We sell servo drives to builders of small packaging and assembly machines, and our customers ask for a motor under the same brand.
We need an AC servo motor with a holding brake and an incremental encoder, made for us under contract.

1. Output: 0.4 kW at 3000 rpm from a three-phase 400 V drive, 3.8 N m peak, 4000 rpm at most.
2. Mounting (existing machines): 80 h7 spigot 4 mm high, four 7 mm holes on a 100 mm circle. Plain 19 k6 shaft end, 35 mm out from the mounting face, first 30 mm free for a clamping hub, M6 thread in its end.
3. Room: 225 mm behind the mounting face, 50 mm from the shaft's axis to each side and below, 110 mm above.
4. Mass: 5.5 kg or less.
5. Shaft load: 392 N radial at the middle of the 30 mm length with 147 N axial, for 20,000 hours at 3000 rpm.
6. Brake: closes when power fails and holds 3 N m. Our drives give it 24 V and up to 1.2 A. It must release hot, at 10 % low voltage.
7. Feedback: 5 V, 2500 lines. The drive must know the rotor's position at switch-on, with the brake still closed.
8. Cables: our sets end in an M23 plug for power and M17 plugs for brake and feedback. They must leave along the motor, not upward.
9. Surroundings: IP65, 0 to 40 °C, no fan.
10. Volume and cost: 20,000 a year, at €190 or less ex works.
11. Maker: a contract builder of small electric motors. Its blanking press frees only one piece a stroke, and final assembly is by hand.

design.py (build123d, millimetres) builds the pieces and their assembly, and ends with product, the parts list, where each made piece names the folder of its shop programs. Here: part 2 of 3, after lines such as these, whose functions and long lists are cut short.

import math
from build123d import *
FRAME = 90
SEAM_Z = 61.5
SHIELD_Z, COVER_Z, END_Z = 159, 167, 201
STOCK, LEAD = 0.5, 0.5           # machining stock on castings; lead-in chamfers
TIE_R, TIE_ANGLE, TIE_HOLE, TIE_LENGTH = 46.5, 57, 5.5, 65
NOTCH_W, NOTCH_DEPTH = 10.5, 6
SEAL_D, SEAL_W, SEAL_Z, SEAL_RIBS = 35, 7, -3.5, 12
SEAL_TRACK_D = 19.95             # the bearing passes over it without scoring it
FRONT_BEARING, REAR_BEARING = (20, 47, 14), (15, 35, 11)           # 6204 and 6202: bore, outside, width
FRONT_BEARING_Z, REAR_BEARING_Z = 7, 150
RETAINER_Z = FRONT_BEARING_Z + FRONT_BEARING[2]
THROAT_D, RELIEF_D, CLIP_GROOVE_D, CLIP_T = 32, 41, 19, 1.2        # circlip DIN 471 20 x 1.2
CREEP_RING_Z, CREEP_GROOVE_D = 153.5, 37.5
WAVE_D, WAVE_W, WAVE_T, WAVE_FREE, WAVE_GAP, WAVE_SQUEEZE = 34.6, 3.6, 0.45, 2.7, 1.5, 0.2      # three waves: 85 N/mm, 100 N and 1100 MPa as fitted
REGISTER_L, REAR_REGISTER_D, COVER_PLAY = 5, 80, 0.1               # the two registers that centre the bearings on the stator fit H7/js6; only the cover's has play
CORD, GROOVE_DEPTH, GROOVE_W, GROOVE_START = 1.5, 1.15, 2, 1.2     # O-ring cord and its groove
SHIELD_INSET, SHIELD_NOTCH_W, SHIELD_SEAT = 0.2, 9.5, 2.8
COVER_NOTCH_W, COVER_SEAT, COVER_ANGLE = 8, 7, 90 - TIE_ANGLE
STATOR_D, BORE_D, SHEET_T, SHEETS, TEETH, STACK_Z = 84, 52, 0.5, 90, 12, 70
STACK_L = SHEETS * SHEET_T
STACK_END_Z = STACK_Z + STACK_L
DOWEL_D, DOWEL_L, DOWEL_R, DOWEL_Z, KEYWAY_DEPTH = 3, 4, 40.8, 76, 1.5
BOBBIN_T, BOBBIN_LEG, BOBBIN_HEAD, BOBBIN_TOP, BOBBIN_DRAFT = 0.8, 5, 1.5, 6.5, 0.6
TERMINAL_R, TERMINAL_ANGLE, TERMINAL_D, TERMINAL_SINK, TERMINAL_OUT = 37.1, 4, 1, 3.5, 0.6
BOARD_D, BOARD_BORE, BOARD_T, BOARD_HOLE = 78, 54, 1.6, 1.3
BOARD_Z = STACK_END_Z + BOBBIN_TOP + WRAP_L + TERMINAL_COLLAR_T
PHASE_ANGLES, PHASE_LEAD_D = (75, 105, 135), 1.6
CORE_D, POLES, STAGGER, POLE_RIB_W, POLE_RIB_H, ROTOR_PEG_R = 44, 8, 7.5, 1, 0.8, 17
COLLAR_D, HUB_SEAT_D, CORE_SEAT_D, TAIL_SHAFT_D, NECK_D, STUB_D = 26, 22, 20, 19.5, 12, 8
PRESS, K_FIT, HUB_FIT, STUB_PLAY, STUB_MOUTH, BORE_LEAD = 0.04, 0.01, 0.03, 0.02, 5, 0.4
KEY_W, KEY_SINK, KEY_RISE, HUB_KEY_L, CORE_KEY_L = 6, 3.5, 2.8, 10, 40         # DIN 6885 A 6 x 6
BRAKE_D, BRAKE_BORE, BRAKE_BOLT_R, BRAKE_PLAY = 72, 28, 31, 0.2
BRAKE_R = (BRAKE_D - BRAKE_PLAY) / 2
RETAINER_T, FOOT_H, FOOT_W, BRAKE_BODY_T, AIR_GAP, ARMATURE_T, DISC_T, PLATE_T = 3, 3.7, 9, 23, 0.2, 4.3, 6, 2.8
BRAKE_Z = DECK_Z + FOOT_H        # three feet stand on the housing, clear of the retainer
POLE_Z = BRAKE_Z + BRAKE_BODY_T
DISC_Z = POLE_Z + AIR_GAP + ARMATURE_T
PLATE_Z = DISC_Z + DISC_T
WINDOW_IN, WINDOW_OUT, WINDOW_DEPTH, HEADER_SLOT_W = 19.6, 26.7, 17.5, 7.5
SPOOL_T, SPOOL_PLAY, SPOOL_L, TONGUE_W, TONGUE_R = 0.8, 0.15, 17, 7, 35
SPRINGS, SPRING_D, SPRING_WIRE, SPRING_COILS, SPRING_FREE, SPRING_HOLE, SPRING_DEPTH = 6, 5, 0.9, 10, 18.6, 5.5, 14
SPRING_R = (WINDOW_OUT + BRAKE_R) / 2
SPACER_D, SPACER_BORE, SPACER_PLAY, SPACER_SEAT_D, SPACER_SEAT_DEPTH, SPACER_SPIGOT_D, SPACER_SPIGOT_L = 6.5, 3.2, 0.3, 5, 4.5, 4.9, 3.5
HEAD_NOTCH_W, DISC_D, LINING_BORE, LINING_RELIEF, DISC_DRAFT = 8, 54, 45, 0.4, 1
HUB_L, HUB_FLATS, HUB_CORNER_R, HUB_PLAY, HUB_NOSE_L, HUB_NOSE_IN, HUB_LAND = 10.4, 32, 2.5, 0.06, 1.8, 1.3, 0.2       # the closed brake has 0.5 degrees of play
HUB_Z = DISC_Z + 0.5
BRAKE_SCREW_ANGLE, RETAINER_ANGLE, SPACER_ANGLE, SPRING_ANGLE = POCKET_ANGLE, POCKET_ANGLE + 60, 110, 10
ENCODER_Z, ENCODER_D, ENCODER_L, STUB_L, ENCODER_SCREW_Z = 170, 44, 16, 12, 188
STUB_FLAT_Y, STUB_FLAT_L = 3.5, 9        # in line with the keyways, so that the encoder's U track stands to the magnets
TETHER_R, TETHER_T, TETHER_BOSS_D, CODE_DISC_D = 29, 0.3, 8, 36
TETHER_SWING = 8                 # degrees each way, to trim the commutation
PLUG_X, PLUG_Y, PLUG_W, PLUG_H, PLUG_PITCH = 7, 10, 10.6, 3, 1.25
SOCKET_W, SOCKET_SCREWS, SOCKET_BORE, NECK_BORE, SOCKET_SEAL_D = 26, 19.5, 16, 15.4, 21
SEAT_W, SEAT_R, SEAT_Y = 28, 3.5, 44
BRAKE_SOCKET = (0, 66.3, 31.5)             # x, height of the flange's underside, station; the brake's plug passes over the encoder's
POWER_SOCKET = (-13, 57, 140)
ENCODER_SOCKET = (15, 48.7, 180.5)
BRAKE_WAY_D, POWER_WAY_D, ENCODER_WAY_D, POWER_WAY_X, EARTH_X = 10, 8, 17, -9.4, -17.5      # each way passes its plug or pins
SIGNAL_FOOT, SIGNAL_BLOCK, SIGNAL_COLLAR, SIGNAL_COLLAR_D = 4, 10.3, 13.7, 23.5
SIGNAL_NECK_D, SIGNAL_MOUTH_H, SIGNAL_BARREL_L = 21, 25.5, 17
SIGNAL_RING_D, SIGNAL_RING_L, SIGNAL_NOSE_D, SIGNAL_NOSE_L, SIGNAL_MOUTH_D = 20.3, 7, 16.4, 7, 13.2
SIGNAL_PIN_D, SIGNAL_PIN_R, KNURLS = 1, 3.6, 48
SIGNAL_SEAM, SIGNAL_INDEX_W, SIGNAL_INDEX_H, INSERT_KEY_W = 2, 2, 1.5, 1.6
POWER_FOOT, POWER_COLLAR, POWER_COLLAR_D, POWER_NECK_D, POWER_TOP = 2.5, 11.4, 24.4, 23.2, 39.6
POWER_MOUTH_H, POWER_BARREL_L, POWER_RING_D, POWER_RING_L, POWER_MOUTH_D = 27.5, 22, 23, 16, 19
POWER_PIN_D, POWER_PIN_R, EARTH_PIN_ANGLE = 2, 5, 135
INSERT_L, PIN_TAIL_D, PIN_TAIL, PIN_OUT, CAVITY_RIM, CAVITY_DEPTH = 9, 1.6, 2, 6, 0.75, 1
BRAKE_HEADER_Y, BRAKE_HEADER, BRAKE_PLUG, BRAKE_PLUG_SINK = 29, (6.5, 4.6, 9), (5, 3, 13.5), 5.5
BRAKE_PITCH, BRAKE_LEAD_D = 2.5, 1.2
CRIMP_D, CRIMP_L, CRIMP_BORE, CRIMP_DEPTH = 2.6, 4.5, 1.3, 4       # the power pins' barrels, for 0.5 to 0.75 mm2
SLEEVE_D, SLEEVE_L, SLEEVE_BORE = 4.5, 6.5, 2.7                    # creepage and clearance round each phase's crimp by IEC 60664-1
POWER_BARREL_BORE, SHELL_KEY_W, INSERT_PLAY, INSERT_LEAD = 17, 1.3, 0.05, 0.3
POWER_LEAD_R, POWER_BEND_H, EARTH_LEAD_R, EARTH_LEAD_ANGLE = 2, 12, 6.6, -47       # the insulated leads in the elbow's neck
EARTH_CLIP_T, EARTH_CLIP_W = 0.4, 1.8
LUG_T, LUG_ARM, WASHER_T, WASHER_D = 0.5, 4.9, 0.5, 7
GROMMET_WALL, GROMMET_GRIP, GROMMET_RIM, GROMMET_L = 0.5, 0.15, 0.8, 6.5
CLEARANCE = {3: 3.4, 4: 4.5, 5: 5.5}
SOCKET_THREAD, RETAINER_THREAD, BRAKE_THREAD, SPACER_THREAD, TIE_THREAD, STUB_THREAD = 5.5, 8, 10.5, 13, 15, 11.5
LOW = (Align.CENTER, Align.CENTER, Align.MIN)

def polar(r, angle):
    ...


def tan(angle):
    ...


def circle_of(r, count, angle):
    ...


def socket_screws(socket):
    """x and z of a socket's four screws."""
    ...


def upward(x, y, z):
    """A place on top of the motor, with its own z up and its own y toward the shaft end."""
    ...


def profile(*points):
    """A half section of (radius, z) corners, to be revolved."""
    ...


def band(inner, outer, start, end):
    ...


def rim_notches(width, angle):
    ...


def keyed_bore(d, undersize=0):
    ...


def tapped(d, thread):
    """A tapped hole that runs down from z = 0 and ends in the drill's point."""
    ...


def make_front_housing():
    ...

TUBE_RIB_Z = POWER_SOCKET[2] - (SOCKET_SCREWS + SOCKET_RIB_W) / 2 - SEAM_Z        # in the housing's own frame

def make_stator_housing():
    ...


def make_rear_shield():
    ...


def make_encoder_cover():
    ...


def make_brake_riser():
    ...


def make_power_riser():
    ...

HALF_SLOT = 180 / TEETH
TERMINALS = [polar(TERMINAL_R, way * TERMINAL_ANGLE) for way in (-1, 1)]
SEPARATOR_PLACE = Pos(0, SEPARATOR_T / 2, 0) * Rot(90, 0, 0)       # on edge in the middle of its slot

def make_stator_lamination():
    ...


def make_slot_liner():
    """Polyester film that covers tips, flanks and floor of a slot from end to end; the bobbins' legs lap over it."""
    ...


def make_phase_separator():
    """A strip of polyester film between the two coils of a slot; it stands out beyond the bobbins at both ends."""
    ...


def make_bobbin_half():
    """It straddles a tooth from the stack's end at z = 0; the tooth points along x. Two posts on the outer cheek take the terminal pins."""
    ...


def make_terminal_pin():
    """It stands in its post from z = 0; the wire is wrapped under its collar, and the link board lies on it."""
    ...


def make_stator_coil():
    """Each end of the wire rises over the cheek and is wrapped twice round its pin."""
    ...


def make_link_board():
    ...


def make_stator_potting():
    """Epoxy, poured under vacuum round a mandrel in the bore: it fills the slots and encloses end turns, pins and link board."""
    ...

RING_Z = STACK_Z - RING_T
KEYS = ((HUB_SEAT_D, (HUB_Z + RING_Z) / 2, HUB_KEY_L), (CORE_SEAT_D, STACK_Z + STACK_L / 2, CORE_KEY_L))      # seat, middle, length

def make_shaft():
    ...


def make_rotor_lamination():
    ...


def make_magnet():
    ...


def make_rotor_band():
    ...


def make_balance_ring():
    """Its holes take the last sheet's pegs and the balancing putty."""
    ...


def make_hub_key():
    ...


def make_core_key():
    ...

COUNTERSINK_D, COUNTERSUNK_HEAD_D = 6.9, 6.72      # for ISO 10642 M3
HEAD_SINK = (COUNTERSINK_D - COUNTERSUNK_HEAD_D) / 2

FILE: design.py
def make_bearing_retainer():
    with BuildPart() as part:
        with BuildSketch():
            Circle(BRAKE_R - 0.1)
            Circle(RELIEF_D / 2, mode=Mode.SUBTRACT)
            add(rim_notches(FOOT_W + 1, BRAKE_SCREW_ANGLE), mode=Mode.SUBTRACT)
        extrude(amount=RETAINER_T)
        with Locations((0, 0, RETAINER_T)):
            with PolarLocations(BRAKE_BOLT_R, 3, RETAINER_ANGLE):
                CounterSinkHole(CLEARANCE[3] / 2, COUNTERSINK_D / 2, counter_sink_angle=90)
    return part.part


def brake_feet():
    with BuildSketch() as sketch:
        add(rim_notches(FOOT_W, BRAKE_SCREW_ANGLE))
        Circle(BRAKE_R, mode=Mode.INTERSECT)
    return sketch.sketch


def brake_window():
    """The coil's room, and the slot down which its header slides."""
    with BuildSketch() as sketch:
        Circle(WINDOW_OUT)
        Rectangle(HEADER_SLOT_W, BRAKE_D, align=(Align.CENTER, Align.MIN))
        Circle(WINDOW_IN, mode=Mode.SUBTRACT)
        Circle(BRAKE_R, mode=Mode.INTERSECT)
    return sketch.sketch


def make_brake_body():
    """The magnet's pot, pressed from low-carbon iron powder."""
    seat = SPACER_SEAT_D / 2
    with BuildPart() as part:
        revolve(band(BRAKE_BORE / 2, BRAKE_R, 0, BRAKE_BODY_T), Axis.Z)
        extrude(brake_feet(), amount=-FOOT_H)
        extrude(Pos(0, 0, BRAKE_BODY_T) * brake_window(), amount=-WINDOW_DEPTH, mode=Mode.SUBTRACT)
        with PolarLocations(BRAKE_BOLT_R, 3, BRAKE_SCREW_ANGLE):
            Hole(CLEARANCE[4] / 2)
        with BuildSketch(Plane.XY.offset(BRAKE_BODY_T)):
            with PolarLocations(SPRING_R, SPRINGS, SPRING_ANGLE):
                Circle(SPRING_HOLE / 2)
        extrude(amount=-SPRING_DEPTH, mode=Mode.SUBTRACT)
        with Locations((0, 0, BRAKE_BODY_T)):
            with PolarLocations(BRAKE_BOLT_R, 3, SPACER_ANGLE):
                add(tapped(3, SPACER_THREAD), mode=Mode.SUBTRACT)
                Cylinder(seat, 2 * SPACER_SEAT_DEPTH, mode=Mode.SUBTRACT)
                with Locations((0, 0, -SPACER_SEAT_DEPTH)):
                    Cone(0, seat, seat / tan(70), align=(Align.CENTER, Align.CENTER, Align.MAX), mode=Mode.SUBTRACT)
    return part.part


SPOOL_IN, SPOOL_OUT = WINDOW_IN + SPOOL_PLAY, WINDOW_OUT - SPOOL_PLAY
SPOOL_CORE = SPOOL_IN + SPOOL_T + 0.2
SPOOL_CHEEK = SPOOL_T + 0.15
SPOOL_Z = POLE_Z - WINDOW_DEPTH
BRAKE_COIL_R = SPOOL_OUT - 0.25


def make_brake_spool():
    """A tongue on its front cheek carries the header."""
    with BuildPart() as part:
        revolve(profile((SPOOL_IN + 0.2, 0), (SPOOL_OUT, 0), (SPOOL_OUT, SPOOL_T), (SPOOL_CORE, SPOOL_CHEEK), (SPOOL_CORE, SPOOL_L - SPOOL_CHEEK),
                        (SPOOL_OUT, SPOOL_L - SPOOL_T), (SPOOL_OUT, SPOOL_L), (SPOOL_IN, SPOOL_L)), Axis.Z)
        with BuildSketch():
            with Locations((0, TONGUE_R)):
                RectangleRounded(TONGUE_W, TONGUE_R - SPOOL_CORE - 2, 0.5, align=(Align.CENTER, Align.MAX))
        extrude(amount=SPOOL_T)
    return part.part


def make_brake_coil():
    with BuildPart() as part:
        revolve(band(SPOOL_CORE, BRAKE_COIL_R, SPOOL_CHEEK, SPOOL_L - SPOOL_CHEEK), Axis.Z)
    return part.part


def make_brake_spring():
    with BuildPart() as part:
        revolve(band(SPRING_D / 2 - SPRING_WIRE, SPRING_D / 2, 0, SPRING_DEPTH + AIR_GAP), Axis.Z)
    return part.part


def spacer_outline(top):
    """Corners from the spigot's end up to the top; the shoulder at z = 0 stands on the pole face."""
    spigot, r, length = SPACER_SPIGOT_D / 2, SPACER_D / 2, PLATE_Z - POLE_Z
    return [(spigot - 0.3, -SPACER_SPIGOT_L), (spigot, 0.3 - SPACER_SPIGOT_L), (spigot, 0), (r, 0), (r, length - LEAD), (r - LEAD - top + length, top)]


def make_brake_spacer():
    length = PLATE_Z - POLE_Z
    with BuildPart() as part:
        revolve(profile((SPACER_BORE / 2, -SPACER_SPIGOT_L), *spacer_outline(length), (SPACER_BORE / 2, length)), Axis.Z)
    return part.part


def make_brake_armature():
    with BuildPart() as part:
        with BuildSketch():
            Circle(BRAKE_R)
            Circle(BRAKE_BORE / 2, mode=Mode.SUBTRACT)
            add(rim_notches(SPACER_D + SPACER_PLAY, SPACER_ANGLE), mode=Mode.SUBTRACT)
            add(rim_notches(HEAD_NOTCH_W, BRAKE_SCREW_ANGLE), mode=Mode.SUBTRACT)
        extrude(amount=ARMATURE_T)
    return part.part


def make_brake_plate():
    """The cones of its three screws centre it."""
    with BuildPart() as part:
        with BuildSketch():
            Circle(BRAKE_R)
            Circle(LINING_BORE / 2, mode=Mode.SUBTRACT)
            add(rim_notches(HEAD_NOTCH_W, BRAKE_SCREW_ANGLE), mode=Mode.SUBTRACT)
        extrude(amount=PLATE_T)
        with Locations((0, 0, PLATE_T)):
            with PolarLocations(BRAKE_BOLT_R, 3, SPACER_ANGLE):
                CounterSinkHole(CLEARANCE[3] / 2, COUNTERSINK_D / 2, counter_sink_angle=90)
    return part.part


def lining_relief(stock):
    """It leaves the armature only the outer ring of the lining to bear on."""
    with BuildPart() as part:
        revolve(profile((0, -stock), (LINING_BORE / 2 + stock, -stock), (LINING_BORE / 2 - LINING_RELIEF, LINING_RELIEF), (0, LINING_RELIEF)), Axis.Z)
    return part.part


def lining(stock):
    """The friction disc with stock on both faces; its square bore has its play where the hub's flats begin, and a lead-in."""
    across = HUB_FLATS + 2 * (HUB_PLAY - (HUB_Z + HUB_NOSE_L - DISC_Z + stock) * tan(DISC_DRAFT))
    with BuildPart() as part:
        with BuildSketch(Plane.XY.offset(-stock)):
            Circle(DISC_D / 2)
            RectangleRounded(across, across, HUB_CORNER_R, rotation=45, mode=Mode.SUBTRACT)
        extrude(amount=DISC_T + 2 * stock, taper=DISC_DRAFT)
        chamfer(part.faces().sort_by(Axis.Z)[-1].inner_wires()[0].edges(), LEAD + stock)
        add(lining_relief(stock), mode=Mode.SUBTRACT)
    return part.part


def make_friction_disc():
    return lining(0)


def hub_square(inset=0):
    with BuildSketch() as sketch:
        RectangleRounded(HUB_FLATS - 2 * inset, HUB_FLATS - 2 * inset, HUB_CORNER_R - inset, rotation=45)
    return sketch.sketch


def hub_blank():
    """Its tapered nose finds a disc that lies 2 off centre or 8 degrees askew."""
    with BuildPart() as part:
        loft([hub_square(HUB_LAND + HUB_NOSE_IN), Pos(0, 0, HUB_NOSE_L) * hub_square(HUB_LAND)], ruled=True)
        extrude(Pos(0, 0, HUB_NOSE_L) * hub_square(), amount=HUB_L - HUB_NOSE_L)
    return part.part


def make_brake_hub():
    """It slips on its seat, so that the keyway bears no hoop stress, and lies between the shaft's collar and the balance ring."""
    with BuildPart() as part:
        add(hub_blank())
        extrude(keyed_bore(HUB_SEAT_D), amount=HUB_L, mode=Mode.SUBTRACT)
        revolve(profile((0, 0), (HUB_SEAT_D / 2 + BORE_LEAD, 0), (HUB_SEAT_D / 2 - 1, BORE_LEAD + 1), (0, BORE_LEAD + 1)), Axis.Z, mode=Mode.SUBTRACT)
    return part.part


# ---------------------------------------------------------------- Bought parts

def cap_screw(d, length):
    """ISO 4762."""
    head, socket = {3: (5.5, 2.5), 4: (7, 3), 5: (8.5, 4)}[d]
    with BuildPart() as part:
        revolve(profile((0, -length), (0.38 * d, -length), (d / 2, 0.12 * d - length), (d / 2, 0), (head / 2, 0), (head / 2, 0.9 * d), (0.45 * head, d), (0, d)), Axis.Z)
        with BuildSketch(Plane.XY.offset(d)):
            RegularPolygon(socket / 2, 6, major_radius=False)
        extrude(amount=-0.55 * d, mode=Mode.SUBTRACT)
    return part.part


def pan_screw(length):
    """ISO 7045 M3."""
    with BuildPart() as part:
        revolve(profile((0, -length), (1.15, -length), (1.5, 0.36 - length), (1.5, 0), (2.8, 0), (2.8, 2.4, 1.4), (0, 2.4)), Axis.Z)
        with BuildSketch(Plane.XY.offset(2.4)):
            Rectangle(2.8, 0.7)
            Rectangle(0.7, 2.8)
        extrude(amount=-1.4, mode=Mode.SUBTRACT)
    return part.part


def countersunk_screw(length):
    """ISO 10642 M3."""
    with BuildPart() as part:
        revolve(profile((0, -length), (1.15, -length), (1.5, 0.36 - length), (1.5, -1.86), (COUNTERSUNK_HEAD_D / 2, 0), (0, 0)), Axis.Z)
        with BuildSketch():
            RegularPolygon(1, 6, major_radius=False)
        extrude(amount=-1.3, mode=Mode.SUBTRACT)
    return part.part


def make_stator_dowel():
    """ISO 2338, m6."""
    with BuildPart() as part:
        Cylinder(DOWEL_D / 2, DOWEL_L, align=LOW)
        chamfer(part.edges().filter_by(GeomType.CIRCLE), 0.3)
    return part.part


def bearing_ring(sizes, outer):
    """The outer ring carries the seals, the inner ring the balls."""
    bore, outside, width = sizes
    pitch, ball, land = (bore + outside) / 4, 0.145 * (outside - bore), 0.16 * (outside - bore)
    inner, rim = bore / 2 + land, outside / 2 - 0.8 * land
    with BuildPart() as part:
        if outer:
            revolve(profile((inner + 0.1, 0.3), (rim, 0.3), (rim, 0), (outside / 2, 0, 0.6), (outside / 2, width, 0.6), (rim, width), (rim, width - 0.3),
                            (inner + 0.1, width - 0.3)), Axis.Z)
            revolve(band(inner, rim - 0.8, 1.5, width - 1.5), Axis.Z, mode=Mode.SUBTRACT)
            with Locations((0, 0, width / 2)):
                Torus(pitch, ball + 0.02, mode=Mode.SUBTRACT)
        else:
            revolve(profile((bore / 2, 0, 0.6), (inner, 0), (inner, width), (bore / 2, width, 0.6)), Axis.Z)
            with Locations((0, 0, width / 2)):
                with PolarLocations(pitch, 8, 22.5):
                    Sphere(ball)
    return part.part


def o_ring(bore):
    with BuildPart() as part:
        Torus((bore + CORD) / 2, CORD / 2)
    return part.part


def make_shaft_seal():
    """DIN 3760 A 20 x 35 x 7, with its ribbed groove outward."""
    lip, rim = SEAL_TRACK_D / 2, SEAL_D / 2
    with BuildPart() as part:
        revolve(profile((rim - 0.3, 0), (rim, 0.6), (rim, SEAL_W), (lip + 1, SEAL_W), (lip + 1, 3.5), (lip, 2), (lip, 1.6), (lip + 1.2, 0.6), (lip + 2.9, 0.6, 0.5),
                        (lip + 2.9, 2.4), (lip + 2.2, 3.4), (lip + 2.2, 5.2), (rim - 1.9, 5.2), (rim - 1.7, 0)), Axis.Z)
        with BuildSketch(Plane.XY.offset(5.4)):
            with PolarLocations(rim - 3.2, SEAL_RIBS, 15):
                Rectangle(3.6, 2)
        extrude(amount=-3)
    return part.part


def make_circlip():
    r = CLIP_GROOVE_D / 2
    with BuildPart() as part:
        with BuildSketch():
            with Locations((0, -0.6)):
                Circle(r + 2)
            with Locations((-2.4, r + 1.7), (2.4, r + 1.7)):
                Circle(2)
                Circle(1, mode=Mode.SUBTRACT)
            Circle(r, mode=Mode.SUBTRACT)
            Rectangle(1.2, 2 * r, align=(Align.CENTER, Align.MIN), mode=Mode.SUBTRACT)
        extrude(amount=CLIP_T)
    return part.part


def make_wave_washer():
    rise = (WAVE_GAP + WAVE_SQUEEZE - WAVE_T) / 2
    rim = WAVE_D / 2
    waves = [Edge.make_spline([Vector(*polar(r, a), rise * (1 + math.cos(math.radians(3 * a)))) for a in range(0, 360, 15)], periodic=True) for r in (rim - WAVE_W, rim)]
    with BuildPart() as part:
        add(Solid.extrude(Face.make_surface_from_curves(*waves), (0, 0, WAVE_T)))
    return part.part


def make_encoder_case():
    """With its slotted tether leaf and the light source under the disc."""
    r, swing = ENCODER_D / 2, Edge.make_circle(TETHER_R, start_angle=-TETHER_SWING, end_angle=TETHER_SWING)
    with BuildPart() as part:
        with BuildSketch():
            Circle(r - 4)
            Rectangle(2 * TETHER_R, TETHER_BOSS_D)
            with PolarLocations(0, 2):
                SlotArc(swing, TETHER_BOSS_D - 1)
                SlotArc(swing, CLEARANCE[3], mode=Mode.SUBTRACT)
            Circle(NECK_D / 2 + 2, mode=Mode.SUBTRACT)
        extrude(amount=TETHER_T)
        revolve(profile((NECK_D / 2 + 0.05, TETHER_T), (r - 6, TETHER_T), (r - 6, 2), (r, 2), (r, ENCODER_L), (r - 2, ENCODER_L), (r - 2, 5),
                        (r - 11, 5), (r - 11, 9), (NECK_D / 2 + 0.05, 9)), Axis.Z)
        with Locations((0, 7 - r, 5)):
            Cylinder(2.5, 6, align=LOW)
    return part.part


def make_encoder_hub():
    """With its code disc, and a flat in its bore."""
    r, seat = NECK_D / 2, ENCODER_SCREW_Z - ENCODER_Z
    with BuildPart() as part:
        revolve(profile((STUB_D / 2, 0), (r, 0), (r, 9.1), (r + 3, 9.1), (r + 3, 12), (CODE_DISC_D / 2, 12), (CODE_DISC_D / 2, 13), (r, 13), (r, seat),
                        (CLEARANCE[4] / 2, seat), (CLEARANCE[4] / 2, STUB_L + 0.5), (STUB_D / 2, STUB_L + 0.5)), Axis.Z)
        with Locations((0, STUB_FLAT_Y + STUB_PLAY, STUB_L + 0.5)):
            Box(STUB_D / 2 + 1, 1, STUB_FLAT_L, align=(Align.CENTER, Align.MIN, Align.MAX))
    return part.part


def make_encoder_board():
    """With the receiver underneath, and the line driver and a keyed header on top."""
    with BuildPart() as part:
        revolve(band(NECK_D / 2 + 0.5, ENCODER_D / 2, 0, BOARD_T), Axis.Z)
        with Locations((0, 7 - ENCODER_D / 2, -2.4)):
            Box(7, 6, 2.4, align=LOW)
        with Locations((-13, 0, BOARD_T), (13, -6, BOARD_T)):
            Box(4, 10, 1.6, align=LOW)
        with Locations((PLUG_X, PLUG_Y, BOARD_T)):
            Box(PLUG_W + 1.6, 5, PLUG_H + 1.6, align=LOW)
        with Locations((PLUG_X, PLUG_Y + 1, BOARD_T + 0.8)):
            Box(PLUG_W, 4, PLUG_H, align=LOW, mode=Mode.SUBTRACT)
            Box(2, 4, PLUG_H + 1, align=LOW, mode=Mode.SUBTRACT)
    return part.part


def make_encoder_plug():
    with BuildPart() as part:
        Box(PLUG_W + PRESS, 6, PLUG_H, align=(Align.CENTER, Align.MIN, Align.MIN))
        Box(2, 6, PLUG_H + 0.8, align=(Align.CENTER, Align.MIN, Align.MIN))
    return part.part


BRAKE_CONTACTS = circle_of(BRAKE_PITCH / 2, 2, 0)


def contact_ways(places, lead):
    with BuildPart() as part:
        with Locations(*places):
            Cylinder(lead / 2 + 0.1, 40)
    return part.part


def brake_plug(grip):
    """A rib along one face is its key."""
    width, depth, length = BRAKE_PLUG
    with BuildPart() as part:
        Box(width + grip, depth, length, align=LOW)
        with Locations((0, depth / 2, 0)):
            Box(1.2, 0.8, length, align=LOW)
        add(contact_ways(BRAKE_CONTACTS, BRAKE_LEAD_D), mode=Mode.SUBTRACT)
    return part.part


def make_brake_plug():
    return brake_plug(PRESS)


def make_brake_header():
    with BuildPart() as part:
        Box(*BRAKE_HEADER, align=LOW)
        with Locations((0, 0, BRAKE_HEADER[2] - BRAKE_PLUG_SINK)):
            add([brake_plug(0), contact_ways(BRAKE_CONTACTS, BRAKE_LEAD_D)], mode=Mode.SUBTRACT)
    return part.part


def make_earth_clip():
    """The power socket's own spring from its earth pin to the shell, into which it is drawn a little; the pin lies on x."""
    shell, tail = POWER_BARREL_BORE / 2 + 0.1, CRIMP_D / 2
    with BuildPart() as part:
        with BuildSketch():
            SlotArc(Edge.make_circle(shell - EARTH_CLIP_T / 2, start_angle=-30, end_angle=30), EARTH_CLIP_T)
            with Locations((POWER_PIN_R, 0)):
                Rectangle(shell - EARTH_CLIP_T / 2 - POWER_PIN_R, EARTH_CLIP_T, align=(Align.MIN, Align.CENTER))
                Circle(tail + EARTH_CLIP_T)
                Circle(tail, mode=Mode.SUBTRACT)
        extrude(amount=-EARTH_CLIP_W)
    return part.part


def make_earth_lug():
    with BuildPart() as part:
        with BuildSketch():
            Circle(2.9)
            Rectangle(2.4, LUG_ARM, align=(Align.CENTER, Align.MIN))
            Circle(1.6, mode=Mode.SUBTRACT)
        extrude(amount=LUG_T)
        with Locations((0, LUG_ARM, 0)):
            Cylinder(1.25, 6, align=LOW)
    return part.part


def make_earth_washer():
    """DIN 137 for M3, as pressed flat."""
    with BuildPart() as part:
        revolve(band(1.6, WASHER_D / 2, 0, WASHER_T), Axis.Z)
    return part.part


def make_housing_grommet():
    """A flanged sleeve that keeps the phase leads off the edges of their hole; it hangs down from z = 0."""
    r, length = POWER_WAY_D / 2, GROMMET_L
    with BuildPart() as part:
        revolve(profile((r - GROMMET_WALL, -length), (r - 0.2, -length), (r + GROMMET_GRIP, 1 - length), (r + GROMMET_GRIP, 0), (r + GROMMET_WALL, 0), (r + GROMMET_WALL, GROMMET_RIM),
                        (r - GROMMET_WALL, GROMMET_RIM)), Axis.Z)
    return part.part


def socket_flange(foot, block, collar, collar_d):
    """The square flange of a swivel socket, scooped at the corners for its screws."""
    with BuildPart() as part:
        with BuildSketch():
            RectangleRounded(SOCKET_W - 0.3, SOCKET_W - 0.3, 1)
        extrude(amount=SIGNAL_SEAM if block > foot else foot)
        if block > foot:
            with BuildSketch():
                RectangleRounded(SOCKET_W - 0.5, SOCKET_W - 0.5, 0.9)
            extrude(amount=block)
            revolve(profile((collar_d / 2 + 0.8, block), (SOCKET_W, block - 7), (SOCKET_W, block)), Axis.Z, mode=Mode.SUBTRACT)
            with Locations((collar_d / 2 - 0.5, 0, block - 1)):
                Box(3, 3, collar - block + 1, align=LOW)
        revolve(band(0, collar_d / 2, 0, collar), Axis.Z)
        with BuildSketch(Plane.XY.offset(foot)):
            with GridLocations(SOCKET_SCREWS + 6, SOCKET_SCREWS + 6, 2, 2):
                RectangleRounded(12.4, 12.4, 3.2)
        extrude(amount=collar, mode=Mode.SUBTRACT)
        with GridLocations(SOCKET_SCREWS, SOCKET_SCREWS, 2, 2):
            Hole(CLEARANCE[3] / 2)
        revolve(profile((0, 0), (SOCKET_SEAL_D / 2, 0), (SOCKET_SEAL_D / 2, GROOVE_DEPTH), (SOCKET_BORE / 2, GROOVE_DEPTH), (SOCKET_BORE / 2, collar - 7),
                        (SOCKET_BORE / 2 + 1, collar - 7), (SOCKET_BORE / 2 + 1, collar), (0, collar)), Axis.Z, mode=Mode.SUBTRACT)
    return part.part


def socket_elbow(collar, neck, top, heel, mouth_h, length, barrel, bore):
    """The swivelling shell; its barrel points along y."""
    with BuildPart() as part:
        revolve(profile((0, collar - 6), (SOCKET_BORE / 2 + 1, collar - 6), (SOCKET_BORE / 2 + 1, collar), (neck / 2, collar), (neck / 2, top, heel), (0, top)), Axis.Z)
        with BuildSketch(Plane.XZ):
            with Locations((0, mouth_h)):
                Circle(barrel / 2)
        extrude(amount=-length)
        revolve(profile((0, 0), (NECK_BORE / 2, 0), (NECK_BORE / 2, top - 2.5, 7), (0, top - 2.5)), Axis.Z, mode=Mode.SUBTRACT)
        with BuildSketch(Plane.XZ):
            with Locations((0, mouth_h)):
                Circle(bore / 2)
        extrude(amount=-length, mode=Mode.SUBTRACT)
    return part.part

def make_signal_flange():
    """With the seam of its die round the foot, and an index notch in the collar."""
    with BuildPart() as part:
        add(socket_flange(SIGNAL_FOOT, SIGNAL_BLOCK, SIGNAL_COLLAR, SIGNAL_COLLAR_D))
        with BuildSketch(Plane.XY.offset(SIGNAL_COLLAR)):
            with Locations((0, SIGNAL_COLLAR_D / 2)):
                Circle(SIGNAL_INDEX_W / 2)
        extrude(amount=-SIGNAL_INDEX_H, taper=20, mode=Mode.SUBTRACT)
    return part.part


def make_power_flange():
    return socket_flange(POWER_FOOT, POWER_FOOT, POWER_COLLAR, POWER_COLLAR_D)


def make_signal_elbow():
    return socket_elbow(SIGNAL_COLLAR, SIGNAL_NECK_D, SIGNAL_MOUTH_H + 10, 9, SIGNAL_MOUTH_H, SIGNAL_BARREL_L, SIGNAL_RING_D - 1, SIGNAL_MOUTH_D)


def make_power_elbow():
    """The insert goes in from the mouth, along a key and against a shoulder."""
    shoulder = Plane((0, POWER_BARREL_L - INSERT_L / 2, POWER_MOUTH_H), x_dir=(-1, 0, 0), z_dir=(0, 1, 0))
    with BuildPart() as part:
        add(socket_elbow(POWER_COLLAR, POWER_NECK_D, POWER_TOP, 8, POWER_MOUTH_H, POWER_BARREL_L, POWER_RING_D - 1, POWER_BARREL_BORE))
        with BuildSketch(shoulder):
            Circle(POWER_MOUTH_D / 2)
            with Locations((0, -POWER_MOUTH_D / 2)):
                Rectangle(SHELL_KEY_W, SHELL_KEY_W, mode=Mode.SUBTRACT)
        extrude(amount=INSERT_L / 2, mode=Mode.SUBTRACT)
        with BuildSketch(shoulder):
            Circle(POWER_BARREL_BORE / 2 + INSERT_LEAD)
        extrude(amount=-INSERT_LEAD, taper=45, mode=Mode.SUBTRACT)
    return part.part


def make_signal_ring():
    """The plated mouth of an M17 socket, with its knurled ring."""
    ring, nose, mouth, end = SIGNAL_RING_D / 2, SIGNAL_NOSE_D / 2, SIGNAL_MOUTH_D / 2, SIGNAL_RING_L + SIGNAL_NOSE_L
    with BuildPart() as part:
        revolve(profile((mouth, 0), (ring, 0), (ring, SIGNAL_RING_L - 0.6), (ring - 0.6, SIGNAL_RING_L), (nose - 0.5, SIGNAL_RING_L), (nose - 0.5, SIGNAL_RING_L + 1.2),
                        (nose, SIGNAL_RING_L + 1.7), (nose, end - 0.6), (nose - 0.6, end), (mouth + 0.3, end), (mouth, end - 0.3)), Axis.Z)
        with BuildSketch():
            with PolarLocations(ring, KNURLS):
                Rectangle(0.45, 0.45, rotation=45)
        extrude(amount=SIGNAL_RING_L - 2, mode=Mode.SUBTRACT)
    return part.part


def make_power_ring():
    """The plated mouth of an M23 socket."""
    ring, mouth = POWER_RING_D / 2, POWER_MOUTH_D / 2
    with BuildPart() as part:
        revolve(profile((mouth, 0), (ring + 0.8, 0), (ring + 0.8, 4), (ring - 0.7, 4), (ring - 0.7, 6), (ring, 6.7), (ring, POWER_RING_L - 0.7),
                        (ring - 0.7, POWER_RING_L), (mouth, POWER_RING_L)), Axis.Z)
    return part.part


SIGNAL_WAYS = [*circle_of(SIGNAL_PIN_R, 7, 90), (0, 0)]
BRAKE_WAYS = [SIGNAL_WAYS[2], SIGNAL_WAYS[5]]
POWER_WAYS = circle_of(POWER_PIN_R, 4, EARTH_PIN_ANGLE)      # the earth pin, then the three phases


def socket_insert(d, ways, pin):
    with BuildPart() as part:
        Cylinder(d / 2, INSERT_L)
        with Locations(*[(x, y, INSERT_L / 2) for x, y in ways]):
            CounterBoreHole(pin / 2, pin / 2 + CAVITY_RIM, CAVITY_DEPTH)
        with Locations((0, d / 2, INSERT_L / 2)):
            Box(INSERT_KEY_W, INSERT_KEY_W, INSERT_L / 2, mode=Mode.SUBTRACT)
    return part.part


def make_cavity_plug():
    """It shuts a way of the brake's socket that has no pin."""
    face, r = INSERT_L / 2, SIGNAL_PIN_D / 2
    with BuildPart() as part:
        revolve(profile((0, -face), (r, -face), (r, face - CAVITY_DEPTH), (r + CAVITY_RIM, face - CAVITY_DEPTH), (r + CAVITY_RIM, face), (0, face)), Axis.Z)
    return part.part


def contact(d, tail_d, tail):
    with BuildPart() as part:
        face = INSERT_L / 2
        revolve(profile((0, -face - tail), (tail_d / 2, -face - tail), (tail_d / 2, -face), (d / 2, -face), (d / 2, face + PIN_OUT, 0.4 * d), (0, face + PIN_OUT)), Axis.Z)
    return part.part


def make_signal_insert():
    return socket_insert(SIGNAL_MOUTH_D, SIGNAL_WAYS, SIGNAL_PIN_D)


def make_power_insert():
    """A sleeve on its back covers each phase's crimp and the end of the lead's insulation."""
    back = Plane.XY.offset(-INSERT_L / 2)
    with BuildPart() as part:
        add(socket_insert(POWER_MOUTH_D - INSERT_PLAY, POWER_WAYS, POWER_PIN_D))
        chamfer(part.faces().sort_by(Axis.Z)[0].outer_wire().edges(), INSERT_LEAD)
        with BuildSketch(back):
            with Locations((0, -POWER_MOUTH_D / 2)):
                Rectangle(INSERT_KEY_W, INSERT_KEY_W)
        extrude(amount=INSERT_L / 2 + LEAD, mode=Mode.SUBTRACT)
        with BuildSketch(back):
            with Locations(*POWER_WAYS[1:]):
                Circle(SLEEVE_D / 2)
                Circle(SLEEVE_BORE / 2, mode=Mode.SUBTRACT)
        extrude(amount=-SLEEVE_L)
    return part.part


def make_signal_pin():
    return contact(SIGNAL_PIN_D, PIN_TAIL_D, PIN_TAIL)


def make_power_pin():
    """Its barrel is crimped on the lead, and stops it on the insert's back."""
    with BuildPart() as part:
        add(contact(POWER_PIN_D, CRIMP_D, CRIMP_L))
        with Locations((0, 0, -INSERT_L / 2 - CRIMP_L)):
            Cylinder(CRIMP_BORE / 2, CRIMP_DEPTH, align=LOW, mode=Mode.SUBTRACT)
    return part.part


# ---------------------------------------------------------------- Assembly

if __name__ == "__main__":
    MOTOR = Plane((0, 0, FRAME / 2), x_dir=(-1, 0, 0), z_dir=(0, 1, 0)).location
    FLIP = Rot(180, 0, 0)

    def at(z, x=0, y=0):
        return MOTOR * Pos(x, y, z)

    def around(r, count, angle, z):
        return [at(z, x, y) for x, y in circle_of(r, count, angle)]

    def top(x, y, z):
        return MOTOR * upward(x, y, z)

    def mouth(socket, height, length):
        """Where a socket's barrel ends: z out of the mouth, y up."""
        return socket * Plane((0, length, height), x_dir=(-1, 0, 0), z_dir=(0, 1, 0)).location

    brake_socket, encoder_socket, power_socket = top(*BRAKE_SOCKET) * Rot(0, 0, 180), top(*ENCODER_SOCKET), top(*POWER_SOCKET) * Rot(0, 0, 180)
    brake_mouth, encoder_mouth = (mouth(s, SIGNAL_MOUTH_H, SIGNAL_BARREL_L) for s in (brake_socket, encoder_socket))
    power_mouth = mouth(power_socket, POWER_MOUTH_H, POWER_BARREL_L)
    seats = [top(x, SEAT_Y, z) for x, _, z in (BRAKE_SOCKET, POWER_SOCKET)]
    earth = top(EARTH_X, SEAT_Y, POWER_SOCKET[2])
    teeth = [Rot(0, 0, 360 * k / TEETH) for k in range(TEETH)]
    groove = GROOVE_START + GROOVE_W / 2
    slots = [at(STACK_Z + STACK_L / 2) * tooth * Rot(0, 0, HALF_SLOT) for tooth in teeth]
    spring_seats = around(SPRING_R, SPRINGS, SPRING_ANGLE, POLE_Z - SPRING_DEPTH)
    plug = at(ENCODER_Z + ENCODER_L + BOARD_T + 0.8, PLUG_X, PLUG_Y - 1)
    brake_header = top(0, BRAKE_HEADER_Y, SPOOL_Z + SPOOL_T + BRAKE_HEADER[1] / 2)
    brake_lead = brake_header * Pos(0, 0, BRAKE_HEADER[2] - BRAKE_PLUG_SINK)
    power_way = top(POWER_WAY_X, SEAT_Y, POWER_SOCKET[2])

    def screws_of(socket, foot):
        return [top(x, socket[1] + foot, z) for x, z in socket_screws(socket)]

    stator_sheet, rotor_sheet, bobbin, coil, magnet = make_stator_lamination(), make_rotor_lamination(), make_bobbin_half(), make_stator_coil(), make_magnet()
    liner, separator, terminal = make_slot_liner(), make_phase_separator(), make_terminal_pin()
    ring, spring, spacer = make_balance_ring(), make_brake_spring(), make_brake_spacer()
    signal_flange, signal_elbow, signal_ring, signal_insert = make_signal_flange(), make_signal_elbow(), make_signal_ring(), make_signal_insert()
    signal_pin, power_pin, cavity_plug = make_signal_pin(), make_power_pin(), make_cavity_plug()
    tie_screw, shield_screw, cover_screw = cap_screw(5, TIE_LENGTH), cap_screw(5, 16), cap_screw(4, 14)
    brake_screw, plate_screw, retainer_screw = cap_screw(4, 35), countersunk_screw(25), countersunk_screw(10)
    pan = {length: pan_screw(length) for length in (5, 6, 8, 20, 30)}
    rear_o_ring, socket_o_ring = o_ring(REAR_REGISTER_D - 2 * CORD), o_ring(SOCKET_SEAL_D - 2 * CORD)

    assembly = Compound(children=[
        at(0) * make_front_housing(),  # Front housing-1
        at(SEAM_Z) * make_stator_housing(),  # Stator housing-1
        at(SHIELD_Z) * make_rear_shield(),  # Rear shield-1
        at(COVER_Z) * make_encoder_cover(),  # Encoder cover-1
        *[place * FLIP * tie_screw for place in around(TIE_R, 4, TIE_ANGLE, NOTCH_DEPTH)],  # Housing screw
        *[place * shield_screw for place in around(TIE_R, 4, TIE_ANGLE, SHIELD_Z + SHIELD_SEAT)],  # Shield screw
        *[place * cover_screw for place in around(TIE_R, 4, COVER_ANGLE, COVER_Z + COVER_SEAT)],  # Cover screw
        at(SEAM_Z + groove) * o_ring(STATOR_D - 2 * CORD),  # Front O-ring-1
        *[at(z) * rear_o_ring for z in (SHIELD_Z - groove, COVER_Z + groove)],  # Rear O-ring
        at(SEAL_Z) * make_shaft_seal(),  # Shaft seal-1

        *[at(STACK_Z + k * SHEET_T) * stator_sheet for k in range(SHEETS)],  # Stator lamination
        top(0, -DOWEL_R - DOWEL_L, DOWEL_Z) * make_stator_dowel(),  # Stator dowel-1
        *[slot * liner for slot in slots],  # Slot liner
        *[slot * SEPARATOR_PLACE * separator for slot in slots],  # Phase separator
        *[end * tooth * bobbin for end in (at(STACK_END_Z), at(STACK_Z) * FLIP) for tooth in teeth],  # Bobbin half
        *[at(STACK_Z + STACK_L / 2) * tooth * coil for tooth in teeth],  # Stator coil
        *[at(STACK_END_Z + BOBBIN_TOP) * tooth * Pos(post) * terminal for tooth in teeth for post in TERMINALS],  # Terminal pin
        at(BOARD_Z) * make_link_board(),  # Link board-1
        at(0) * make_stator_potting(),  # Stator potting-1

        at(0) * make_shaft(),  # Shaft-1
        top(0, KEYS[0][0] / 2 - KEY_SINK, KEYS[0][1]) * make_hub_key(),  # Hub key-1
        top(0, KEYS[1][0] / 2 - KEY_SINK, KEYS[1][1]) * make_core_key(),  # Core key-1
        *[at(STACK_Z + (k + 1) * SHEET_T) * Rot(0, 180, 0) * rotor_sheet for k in range(SHEETS // 2)],  # Rotor lamination
        *[at(STACK_Z + k * SHEET_T) * rotor_sheet for k in range(SHEETS // 2, SHEETS)],  # Rotor lamination
        *[at(STACK_Z + row * STACK_L / 2 + 0.1) * Rot(0, 0, 360 * k / POLES + STAGGER * (row - 0.5)) * magnet for row in (0, 1) for k in range(POLES)],  # Magnet
        at(STACK_Z) * make_rotor_band(),  # Rotor band-1
        *[at(z) * ring for z in (RING_Z, STACK_END_Z)],  # Balance ring

        at(FRONT_BEARING_Z) * bearing_ring(FRONT_BEARING, True),  # Front bearing outer ring-1
        at(FRONT_BEARING_Z) * bearing_ring(FRONT_BEARING, False),  # Front bearing inner ring-1
        at(REAR_BEARING_Z) * bearing_ring(REAR_BEARING, True),  # Rear bearing outer ring-1
        at(REAR_BEARING_Z) * bearing_ring(REAR_BEARING, False),  # Rear bearing inner ring-1
        at(FRONT_BEARING_Z - CLIP_T) * make_circlip(),  # Circlip-1
        at(REAR_BEARING_Z + REAR_BEARING[2] - WAVE_SQUEEZE / 2) * make_wave_washer(),  # Wave washer-1
        at(CREEP_RING_Z) * o_ring(CREEP_GROOVE_D - 2 * CORD),  # Creep O-ring-1
        at(RETAINER_Z) * make_bearing_retainer(),  # Bearing retainer-1
        *[place * retainer_screw for place in around(BRAKE_BOLT_R, 3, RETAINER_ANGLE, RETAINER_Z + RETAINER_T - HEAD_SINK)],  # Retainer screw

        at(BRAKE_Z) * make_brake_body(),  # Brake body-1
        at(SPOOL_Z) * make_brake_spool(),  # Brake spool-1
        at(SPOOL_Z) * make_brake_coil(),  # Brake coil-1
        brake_header * make_brake_header(),  # Brake header-1
        brake_lead * make_brake_plug(),  # Brake plug-1
        *[place * spring for place in spring_seats],  # Brake spring
        *[place * spacer for place in around(BRAKE_BOLT_R, 3, SPACER_ANGLE, POLE_Z)],  # Brake spacer
        at(POLE_Z + AIR_GAP) * make_brake_armature(),  # Brake armature-1
        at(DISC_Z) * make_friction_disc(),  # Friction disc-1
        at(PLATE_Z) * make_brake_plate(),  # Brake plate-1
        at(HUB_Z) * make_brake_hub(),  # Brake hub-1
        *[place * plate_screw for place in around(BRAKE_BOLT_R, 3, SPACER_ANGLE, PLATE_Z + PLATE_T - HEAD_SINK)],  # Plate screw
        *[place * brake_screw for place in around(BRAKE_BOLT_R, 3, BRAKE_SCREW_ANGLE, POLE_Z)],  # Brake screw

        at(ENCODER_Z) * make_encoder_case(),  # Encoder case-1
        at(ENCODER_Z) * make_encoder_hub(),  # Encoder hub-1
        at(ENCODER_Z + ENCODER_L) * make_encoder_board(),  # Encoder board-1
        plug * make_encoder_plug(),  # Encoder plug-1
        at(ENCODER_SCREW_Z) * cap_screw(4, 16),  # Encoder screw-1
        *[place * pan[6] for place in around(TETHER_R, 2, 0, ENCODER_Z + TETHER_T)],  # Tether screw

        seats[0] * make_brake_riser(),  # Brake riser-1
        seats[1] * make_power_riser(),  # Power riser-1
        *[place * Pos(0, 0, GROOVE_DEPTH / 2) * socket_o_ring for place in (*seats, brake_socket, power_socket, encoder_socket)],  # Socket O-ring
        *[place * signal_flange for place in (brake_socket, encoder_socket)],  # Signal flange
        *[place * signal_elbow for place in (brake_socket, encoder_socket)],  # Signal elbow
        *[place * signal_ring for place in (brake_mouth, encoder_mouth)],  # Signal ring
        *[place * signal_insert for place in (brake_mouth, encoder_mouth)],  # Signal insert
        *[brake_mouth * Pos(way) * signal_pin for way in BRAKE_WAYS],  # Signal pin
        *[encoder_mouth * Pos(way) * signal_pin for way in SIGNAL_WAYS],  # Signal pin
        *[brake_mouth * Pos(way) * cavity_plug for way in SIGNAL_WAYS if way not in BRAKE_WAYS],  # Cavity plug
        power_socket * make_power_flange(),  # Power flange-1
        power_socket * make_power_elbow(),  # Power elbow-1
        power_mouth * make_power_ring(),  # Power ring-1
        power_mouth * make_power_insert(),  # Power insert-1
        *[power_mouth * Pos(way) * power_pin for way in POWER_WAYS],  # Power pin
        power_mouth * Pos(0, 0, -INSERT_L / 2) * Rot(0, 0, EARTH_PIN_ANGLE) * make_earth_clip(),  # Earth clip-1
        *[place * pan[30] for place in screws_of(BRAKE_SOCKET, SIGNAL_FOOT)],  # Brake socket screw
        *[place * pan[20] for place in screws_of(POWER_SOCKET, POWER_FOOT)],  # Power socket screw
        *[place * pan[8] for place in screws_of(ENCODER_SOCKET, SIGNAL_FOOT)],  # Encoder socket screw
        power_way * make_housing_grommet(),  # Housing grommet-1
        earth * make_earth_lug(),  # Earth lug-1
        earth * Pos(0, 0, LUG_T) * make_earth_washer(),  # Earth washer-1
        earth * Pos(0, 0, LUG_T + WASHER_T) * pan[5],  # Earth screw-1
    ])

    # ------------------------------------------------------------ Product

    def point(place, *xyz):
        return [round(v, 3) for v in (place * Pos(*xyz)).position] if xyz else [round(v, 3) for v in place.position]

    def way(place, *xyz):
        return [round(v, 3) for v in ((place * Pos(*xyz)).position - place.position).normalized()]

    def copies(name, last, first=1):
        return [f"{name}-{k}" for k in range(first, last + 1)]

    def put(names, come_from, travel):
        return {"put": [names] if isinstance(names, str) else names, "from": come_from, "travel": travel}

    def lead(finish, d, *stops):
        """A wire through (place, point, direction) stops."""
        return {"d": d, "finish": finish + " plastic", "through": [["frame", point(place, *p), way(place, *v)] for place, p, v in stops]}

    def pin_tail(barrel_end, pin):
        return barrel_end, (*pin, -INSERT_L / 2 - PIN_TAIL), (0, 0, 1)

    def into_pin(barrel_end, pin, rise):
        """The last two stops of a signal lead: up the elbow's neck, then into the tail of a pin."""
        x, y = pin
        return (barrel_end, (x, -rise, -SIGNAL_BARREL_L - 0.7 * y), (0, 1, 0)), pin_tail(barrel_end, pin)

    def into_crimp(rise, pin):
        """The last three stops of a power lead: up the elbow's neck, then straight into the barrel of a pin."""
        return (power_socket, (*rise, POWER_BEND_H), (0, 0, 1)), *[(power_mouth, (*pin, -INSERT_L / 2 - back), (0, 0, 1)) for back in (SLEEVE_L, CRIMP_L)]

    def service_loop(r):
        """Slack round the encoder, which lets the cover come off before the plug is pulled."""
        out, back = ENCODER_Z + ENCODER_L + 4, ENCODER_SOCKET[2]
        return [*[(MOTOR, (*polar(r, a), out), (*polar(1, a + 90), 0)) for a in (110, 150)], (MOTOR, (*polar(r, 160), (out + back) / 2), (0, 0, -1)),
                *[(MOTOR, (*polar(r, a), back), (*polar(1, a - 90), 0)) for a in (150, 95)]]

    def phase_loop(angle, r):
        """Slack along the wall behind the potting, which lets the lead's pin be drawn out of the power socket's mouth."""
        potted, out, back = SEAM_Z + TUBE_RIB_Z, POWER_SOCKET[2] - 4, POWER_SOCKET[2] + 8
        return [*[(MOTOR, (*polar(TERMINAL_R, angle), z), (0, 0, 1)) for z in (BOARD_Z + BOARD_T, potted)],
                *[(MOTOR, (*polar(r, a), out), (*polar(1, a + 90), 0)) for a in range(angle + 25, 170, 30)], (MOTOR, (*polar(r, 172), (out + back) / 2), (0, 0, 1)),
                *[(MOTOR, (*polar(r, a), back), (*polar(1, a - 90), 0)) for a in (160, 132)]]

    def one_turn(socket, r, angle, low, high):
        """Slack in a socket's neck, which lets the elbow be lifted off its flange."""
        return [(socket, (*polar(r, angle + 90 * k), low + (high - low) * k / 4), (*polar(math.tau * r, angle + 90 * k + 90), high - low)) for k in (1, 2, 3)]

    REAR, FRONT, UP, DOWN = [0, 1, 0], [0, -1, 0], [0, 0, 1], [0, 0, -1]
    PAINT, BLACK = "#3c3e41 paint", "blackened steel"
    ENCODER = "incremental optical encoder 2500 lines with U, V, W commutation tracks for 8 poles, 5 V TTL 0.75 W, hollow shaft 8, with tether"
    SIGNAL = "M17 swivel elbow socket, 8 ways, 60 V 3.6 A"
    POWER = "M23 swivel elbow socket, 3 + earth bonded to the shell, 630 V 16 A, CTI 400 or more, crimp contacts for 0.5 to 0.75 mm2"

    def made(folder, material, finish):
        return {"folder": folder, "material": material, "finish": finish}

    def bought(name, material, finish, grams, **more):
        return {"bought": name, "material": material, "finish": finish, "grams": grams, **more}

    # Rails, all from the drive's cabinet, which also holds the fuses, the overload protection, safe torque-off and the stop circuit:
    #   3 x 400 V, 1.2 A rated and 3.6 A peak: power socket, three 0.5 mm2 leads (ETFE, 600 V) crimped to its pins, link board, 12 coils in star
    #   earth: power socket's earth pin; from there a clip to the socket's shell, and one 0.75 mm2 lead to the lug and screw on the stator housing
    #   24 V, 0.9 A from the brake relay: front socket, two 0.25 mm2 leads, keyed plug, header on the spool, brake coil; without it the brake holds
    #   5 V, 0.15 A and three pairs: rear socket, eight 0.14 mm2 leads, keyed plug on the encoder. At switch-on the pairs carry U, V and W,
    #     which give the drive the pole position with the brake still closed; from then on A, B and index
    along = (0, 0, 1)
    cables = [
        *[lead(colour, PHASE_LEAD_D, *phase_loop(angle, 30 + 2.2 * k), *[(power_way, (-x, -y, z), along) for z in (-GROMMET_L, GROMMET_RIM)],
               (power_socket, (x, y, 0), along), *into_crimp((x, y), pin))
          for k, (colour, angle, (x, y), pin) in enumerate(zip(("brown", "black", "grey"), PHASE_ANGLES, circle_of(POWER_LEAD_R, 3, 0)[::-1], POWER_WAYS[:0:-1]))],
        lead("#8db500", 1.8, (earth, (0, LUG_ARM, 6), along), *one_turn(power_socket, EARTH_LEAD_R, EARTH_LEAD_ANGLE, -2, 6),
             *into_crimp(polar(EARTH_LEAD_R, EARTH_LEAD_ANGLE), POWER_WAYS[0])),
        *[lead(colour, BRAKE_LEAD_D, (brake_header, (x, y, BRAKE_COIL_R - BRAKE_HEADER_Y), along), (brake_lead, (x, y, BRAKE_PLUG[2]), along))
          for colour, (x, y) in zip(("red", "blue"), BRAKE_CONTACTS)],
        *[lead(colour, BRAKE_LEAD_D, (brake_lead, (x, y, BRAKE_PLUG[2]), along), *one_turn(brake_socket, SOCKET_BORE / 2 - 2.5, 180 * k + 180, -14, 12), *into_pin(brake_mouth, pin, 8))
          for k, (colour, (x, y), pin) in enumerate(zip(("red", "blue"), BRAKE_CONTACTS, BRAKE_WAYS[::-1]))],
        *[lead(colour, 0.9, (plug, ((k - 3.5) * PLUG_PITCH, 6, PLUG_H / 2), (0, 1, 0)), *service_loop(30 + (k - 3.5) * PLUG_PITCH),
               (MOTOR, (ENCODER_SOCKET[0] - 0.8 * pin[0], 41, ENCODER_SOCKET[2] + 0.8 * pin[1]), (0, 1, 0)), *into_pin(encoder_mouth, pin, 12))
          for k, (colour, pin) in enumerate(zip(("red", "black", "orange", "#7a3fa0", "blue", "white", "brown", "grey"), sorted(SIGNAL_WAYS)))],
    ]

    stator_sheets, rotor_sheets = copies("Stator lamination", SHEETS), copies("Rotor lamination", SHEETS)
    bobbins, coils, magnets = copies("Bobbin half", 2 * TEETH), copies("Stator coil", TEETH), copies("Magnet", 2 * POLES)
    liners, separators, terminals = copies("Slot liner", TEETH), copies("Phase separator", TEETH), copies("Terminal pin", 2 * TEETH)
    stacks = {"stator stack": stator_sheets, "front rotor stack": rotor_sheets[:SHEETS // 2], "rear rotor stack": rotor_sheets[SHEETS // 2:]}
    socket_parts = [["Signal elbow-1", "Signal ring-1", "Signal insert-1", *copies("Signal pin", 2), *copies("Cavity plug", 6)],
                    ["Signal elbow-2", "Signal ring-2", "Signal insert-2", *copies("Signal pin", 10, 3)],
                    ["Power elbow-1", "Power ring-1"]]

    product = {
        "name": "AC servo motor with holding brake",
        "yearly": 20000,
        "pieces": {
            "Front housing": made("front_housing", "aluminium A380", "aluminium"),      # bare at the face only; its flanks are painted
            "Stator housing": made("stator_housing", "aluminium 6063-T6", PAINT),
            "Rear shield": made("rear_shield", "aluminium A380", PAINT),
            "Encoder cover": made("encoder_cover", "aluminium A380", PAINT),
            "Brake riser": made("brake_riser", "aluminium A380", PAINT),
            "Power riser": made("power_riser", "aluminium A380", PAINT),
            "Shaft": made("shaft", "steel C45", "steel"),
            "Stator lamination": made("stator_lamination", "electrical steel M400-50A", "steel"),
            "Rotor lamination": made("rotor_lamination", "electrical steel M400-50A", "steel"),
            "Bobbin half": made("bobbin_half", "PBT-GF30 V0", "black plastic"),
            "Phase separator": made("phase_separator", "PET", "white plastic"),
            "Link board": made("link_board", "FR4", "green plastic"),
            "Balance ring": made("balance_ring", "sintered bronze", "bronze"),
            "Bearing retainer": made("bearing_retainer", "structural steel S355", "zinc steel"),
            "Brake body": made("brake_body", "sintered steel", "steel"),      # plain soft-magnetic iron powder
            "Brake spool": made("brake_spool", "PBT-GF30 V0", "black plastic"),
            "Brake spring": made("brake_spring", "spring steel", "steel"),
            "Brake spacer": made("brake_spacer", "cold-heading steel C10C", "steel"),
            "Brake armature": made("brake_armature", "steel DC01", "steel"),
            "Brake plate": made("brake_plate", "steel DC01", "steel"),
            "Friction disc": made("friction_disc", "bakelite", "#5b4632 plastic"),      # a brake lining of fibre and fillers in phenolic resin, friction 0.35 or more on steel
            "Brake hub": made("brake_hub", "sintered steel", "steel"),
            "Stator coil": bought("enamelled copper wire 0.425, 78 turns", "copper", "copper", 13),
            "Brake coil": bought("enamelled copper wire 0.3, 740 turns, coil 24 V 22 W", "copper", "copper", 69),
            "Slot liner": bought("polyester slot-lining film 0.25", "PET", "white plastic", 0.55),      # the lining machine cuts it off the reel, creases it and pushes it in
            "Terminal pin": bought("tinned winding pin 1 mm with collar and knurled shank", "brass C260", "tin", 0.05),
            "Stator potting": bought("filled epoxy potting resin, class F", "resin", "#7a2e1d plastic", 100),
            "Magnet": bought("arc magnet NdFeB N38SH, R22 x 3 x 22.3", "steel", "nickel", 6.5),
            "Rotor band": bought("aramid roving in epoxy", "fabric", "#c8a23c plastic", 2.5),
            "Hub key": bought("parallel key DIN 6885 A 6 x 6 x 10", "steel C45", "steel", 2.5),
            "Core key": bought("parallel key DIN 6885 A 6 x 6 x 40", "steel C45", "steel", 11),
            "Front bearing outer ring": bought("sealed deep-groove ball bearing 6204-2RS C3, 20 x 47 x 14", "bearing steel 100Cr6", "steel", 55),
            "Front bearing inner ring": bought("sealed deep-groove ball bearing 6204-2RS C3, 20 x 47 x 14", "bearing steel 100Cr6", "steel", 55),
            "Rear bearing outer ring": bought("sealed deep-groove ball bearing 6202-2RS, 15 x 35 x 11", "bearing steel 100Cr6", "steel", 23),
            "Rear bearing inner ring": bought("sealed deep-groove ball bearing 6202-2RS, 15 x 35 x 11", "bearing steel 100Cr6", "steel", 23),
            "Circlip": bought("circlip DIN 471 20 x 1.2", "spring steel", BLACK, 1.3, flexible=True),
            "Wave washer": bought(f"wave spring washer for a 35 bearing, {WAVE_T} thick, 3 waves, free height {WAVE_FREE}, 100 N at {WAVE_GAP}", "spring steel", BLACK, 1.2, flexible=True),
            "Shaft seal": bought("radial shaft seal DIN 3760 A 20 x 35 x 7 NBR", "rubber NBR", "black rubber", 7),
            "Front O-ring": {"bought": "ORING 81x1.5", "material": "rubber NBR"},
            "Rear O-ring": {"bought": "ORING 77x1.5", "material": "rubber NBR"},
            "Creep O-ring": {"bought": "ORING 34.5x1.5", "material": "rubber NBR"},
            "Socket O-ring": {"bought": "ORING 18x1.5", "material": "rubber NBR"},
            "Encoder case": bought(ENCODER, "aluminium 6061-T6", "aluminium", 45),
            "Encoder hub": bought(ENCODER, "stainless steel 303", "steel", 16),
            "Encoder board": bought(ENCODER, "FR4", "green plastic", 7),
            "Encoder plug": bought("keyed crimp plug with friction lock, 8 ways, pitch 1.25", "PA6", "white plastic", 0.3),
            "Brake header": bought("keyed header with solder tags, 2 ways, pitch 2.5, 3 A", "PA6-GF30 V0", "white plastic", 0.3),
            "Brake plug": bought("keyed crimp plug with friction lock, 2 ways, pitch 2.5, 3 A", "PA6", "white plastic", 0.3),
            "Housing grommet": bought("cable grommet for an 8 hole", "silicone", "black rubber", 0.15),
            "Earth lug": bought("ring terminal M3, bent", "copper", "tin", 0.35),
            "Signal flange": bought("square flange for M17 swivel socket", "zinc", PAINT, 22),
            "Signal elbow": bought(SIGNAL, "zinc", PAINT, 30),
            "Signal ring": bought(SIGNAL, "brass C360", "nickel", 14),
            "Signal insert": bought(SIGNAL, "PA6-GF30 V0", "black plastic", 1.5),
            "Signal pin": bought(SIGNAL, "brass C360", "gold", 0.15),
            "Cavity plug": bought(SIGNAL, "PA6-GF30 V0", "black plastic", 0.01),
            "Power flange": bought("square flange for M23 swivel socket", "zinc", PAINT, 17),
            "Power elbow": bought(POWER, "zinc", PAINT, 48),
            "Power ring": bought(POWER, "brass C360", "nickel", 18),
            "Power insert": bought(POWER, "PA6-GF30 V0", "black plastic", 3),
            "Power pin": bought(POWER, "brass C360", "gold", 0.5),
            "Earth clip": bought(POWER, "phosphor bronze", "nickel", 0.1, flexible=True),
            "Stator dowel": {"bought": f"ISO2338 {DOWEL_D}x{DOWEL_L}"},
            "Housing screw": {"bought": f"ISO4762 M5x{TIE_LENGTH}", "finish": BLACK},
            "Shield screw": {"bought": "ISO4762 M5x16", "finish": BLACK},
            "Cover screw": {"bought": "ISO4762 M4x14", "finish": BLACK},
            "Brake screw": {"bought": "ISO4762 M4x35", "finish": BLACK},
            "Plate screw": {"bought": "ISO10642 M3x25", "finish": BLACK},
            "Encoder screw": {"bought": "ISO4762 M4x16", "finish": BLACK},
            "Retainer screw": {"bought": "ISO10642 M3x10", "finish": BLACK},
            "Tether screw": {"bought": "ISO7045 M3x6"},
            "Earth washer": {"bought": "DIN137 M3"},
            "Earth screw": {"bought": "ISO7045 M3x5"},
            "Brake socket screw": {"bought": "ISO7045 M3x30", "finish": PAINT},
            "Power socket screw": {"bought": "ISO7045 M3x20", "finish": PAINT},
            "Encoder socket screw": {"bought": "ISO7045 M3x8", "finish": PAINT},
        },
        "bodies": {
            "frame": ["Front housing-1"],
            # The friction disc turns with the hub, but floats along it within the air gap
            "rotor": ["Shaft-1", "Hub key-1", "Core key-1", *rotor_sheets, *magnets, "Rotor band-1", *copies("Balance ring", 2), "Brake hub-1", "Friction disc-1",
                      "Front bearing inner ring-1", "Rear bearing inner ring-1", "Circlip-1", "Encoder hub-1", "Encoder screw-1"],
            "armature": ["Brake armature-1"],
        },

        "joins": [
            # The die presses each sheet's pegs into the pits of the next
            *[[a, b, "press"] for stack in stacks.values() for a, b in zip(stack, stack[1:])],
            *[[sheet, "Stator housing-1", "press"] for sheet in stator_sheets],
            ["Stator dowel-1", "Stator housing-1", "press"],
            *[[coils[k], bobbins[k], "tie"] for k in range(TEETH)],
            *[[pin, bobbins[k // 2], "press"] for k, pin in enumerate(terminals)],
            *[[pin, other, "solder"] for k, pin in enumerate(terminals) for other in (coils[k // 2], "Link board-1")],
            *[[name, "Stator potting-1", "glue"] for name in ("Stator housing-1", stator_sheets[0], stator_sheets[-1], *liners, *separators, *bobbins, "Link board-1")],
            # Each magnet is bonded to all the sheets under it, and the band is wound over all the magnets
            *[[magnets[k], rotor_sheets[SHEETS // 4 if k < POLES else 3 * SHEETS // 4], "glue"] for k in range(2 * POLES)],
            ["Rotor band-1", "Magnet-1", "tie"],
            # The rotor stacks are pressed on and keyed; retaining compound holds the rings and the keyed brake hub
            *[[name, "Shaft-1", "press"] for name in (*rotor_sheets, "Front bearing inner ring-1", "Rear bearing inner ring-1")],
            *[[name, "Shaft-1", "glue"] for name in (*copies("Balance ring", 2), "Brake hub-1")],
            ["Front bearing outer ring-1", "Front housing-1", "press"],
            ["Circlip-1", "Shaft-1", "snap"],
            ["Shaft seal-1", "Front housing-1", "press"],
            ["Brake spool-1", "Brake body-1", "glue"],
            ["Brake coil-1", "Brake spool-1", "linked"],
            ["Brake header-1", "Brake spool-1", "glue"],
            # Each plug clicks behind its header's friction lock
            *[[f"{name} plug-1", header, "press"] for name, header in (("Encoder", "Encoder board-1"), ("Brake", "Brake header-1"))],
            ["Housing grommet-1", "Stator housing-1", "press"],
            *[[parts[0], flange, "press"] for parts, flange in zip(socket_parts, ("Signal flange-1", "Signal flange-2", "Power flange-1"))],
        ],
        "joints": [
            {"name": "brake", "type": "slide", "on": "frame", "moves": "armature", "at": point(at(POLE_Z)), "axis": FRONT, "range": [0, AIR_GAP]},
            {"name": "shaft", "type": "hinge", "on": "frame", "moves": "rotor", "at": point(at(0)), "axis": REAR, "after": {"brake": AIR_GAP}},
        ],
        "stops": [
            {"joint": "brake", "at": 0, "between": ["Brake armature-1", "Friction disc-1"]},
            {"joint": "brake", "at": AIR_GAP, "between": ["Brake armature-1", "Brake body-1"]},
        ],
        "springs": [{"copy": f"Brake spring-{k + 1}", "from": ["frame", point(place)], "to": ["armature", point(place, 0, 0, SPRING_DEPTH + AIR_GAP)]}
                    for k, place in enumerate(spring_seats)],
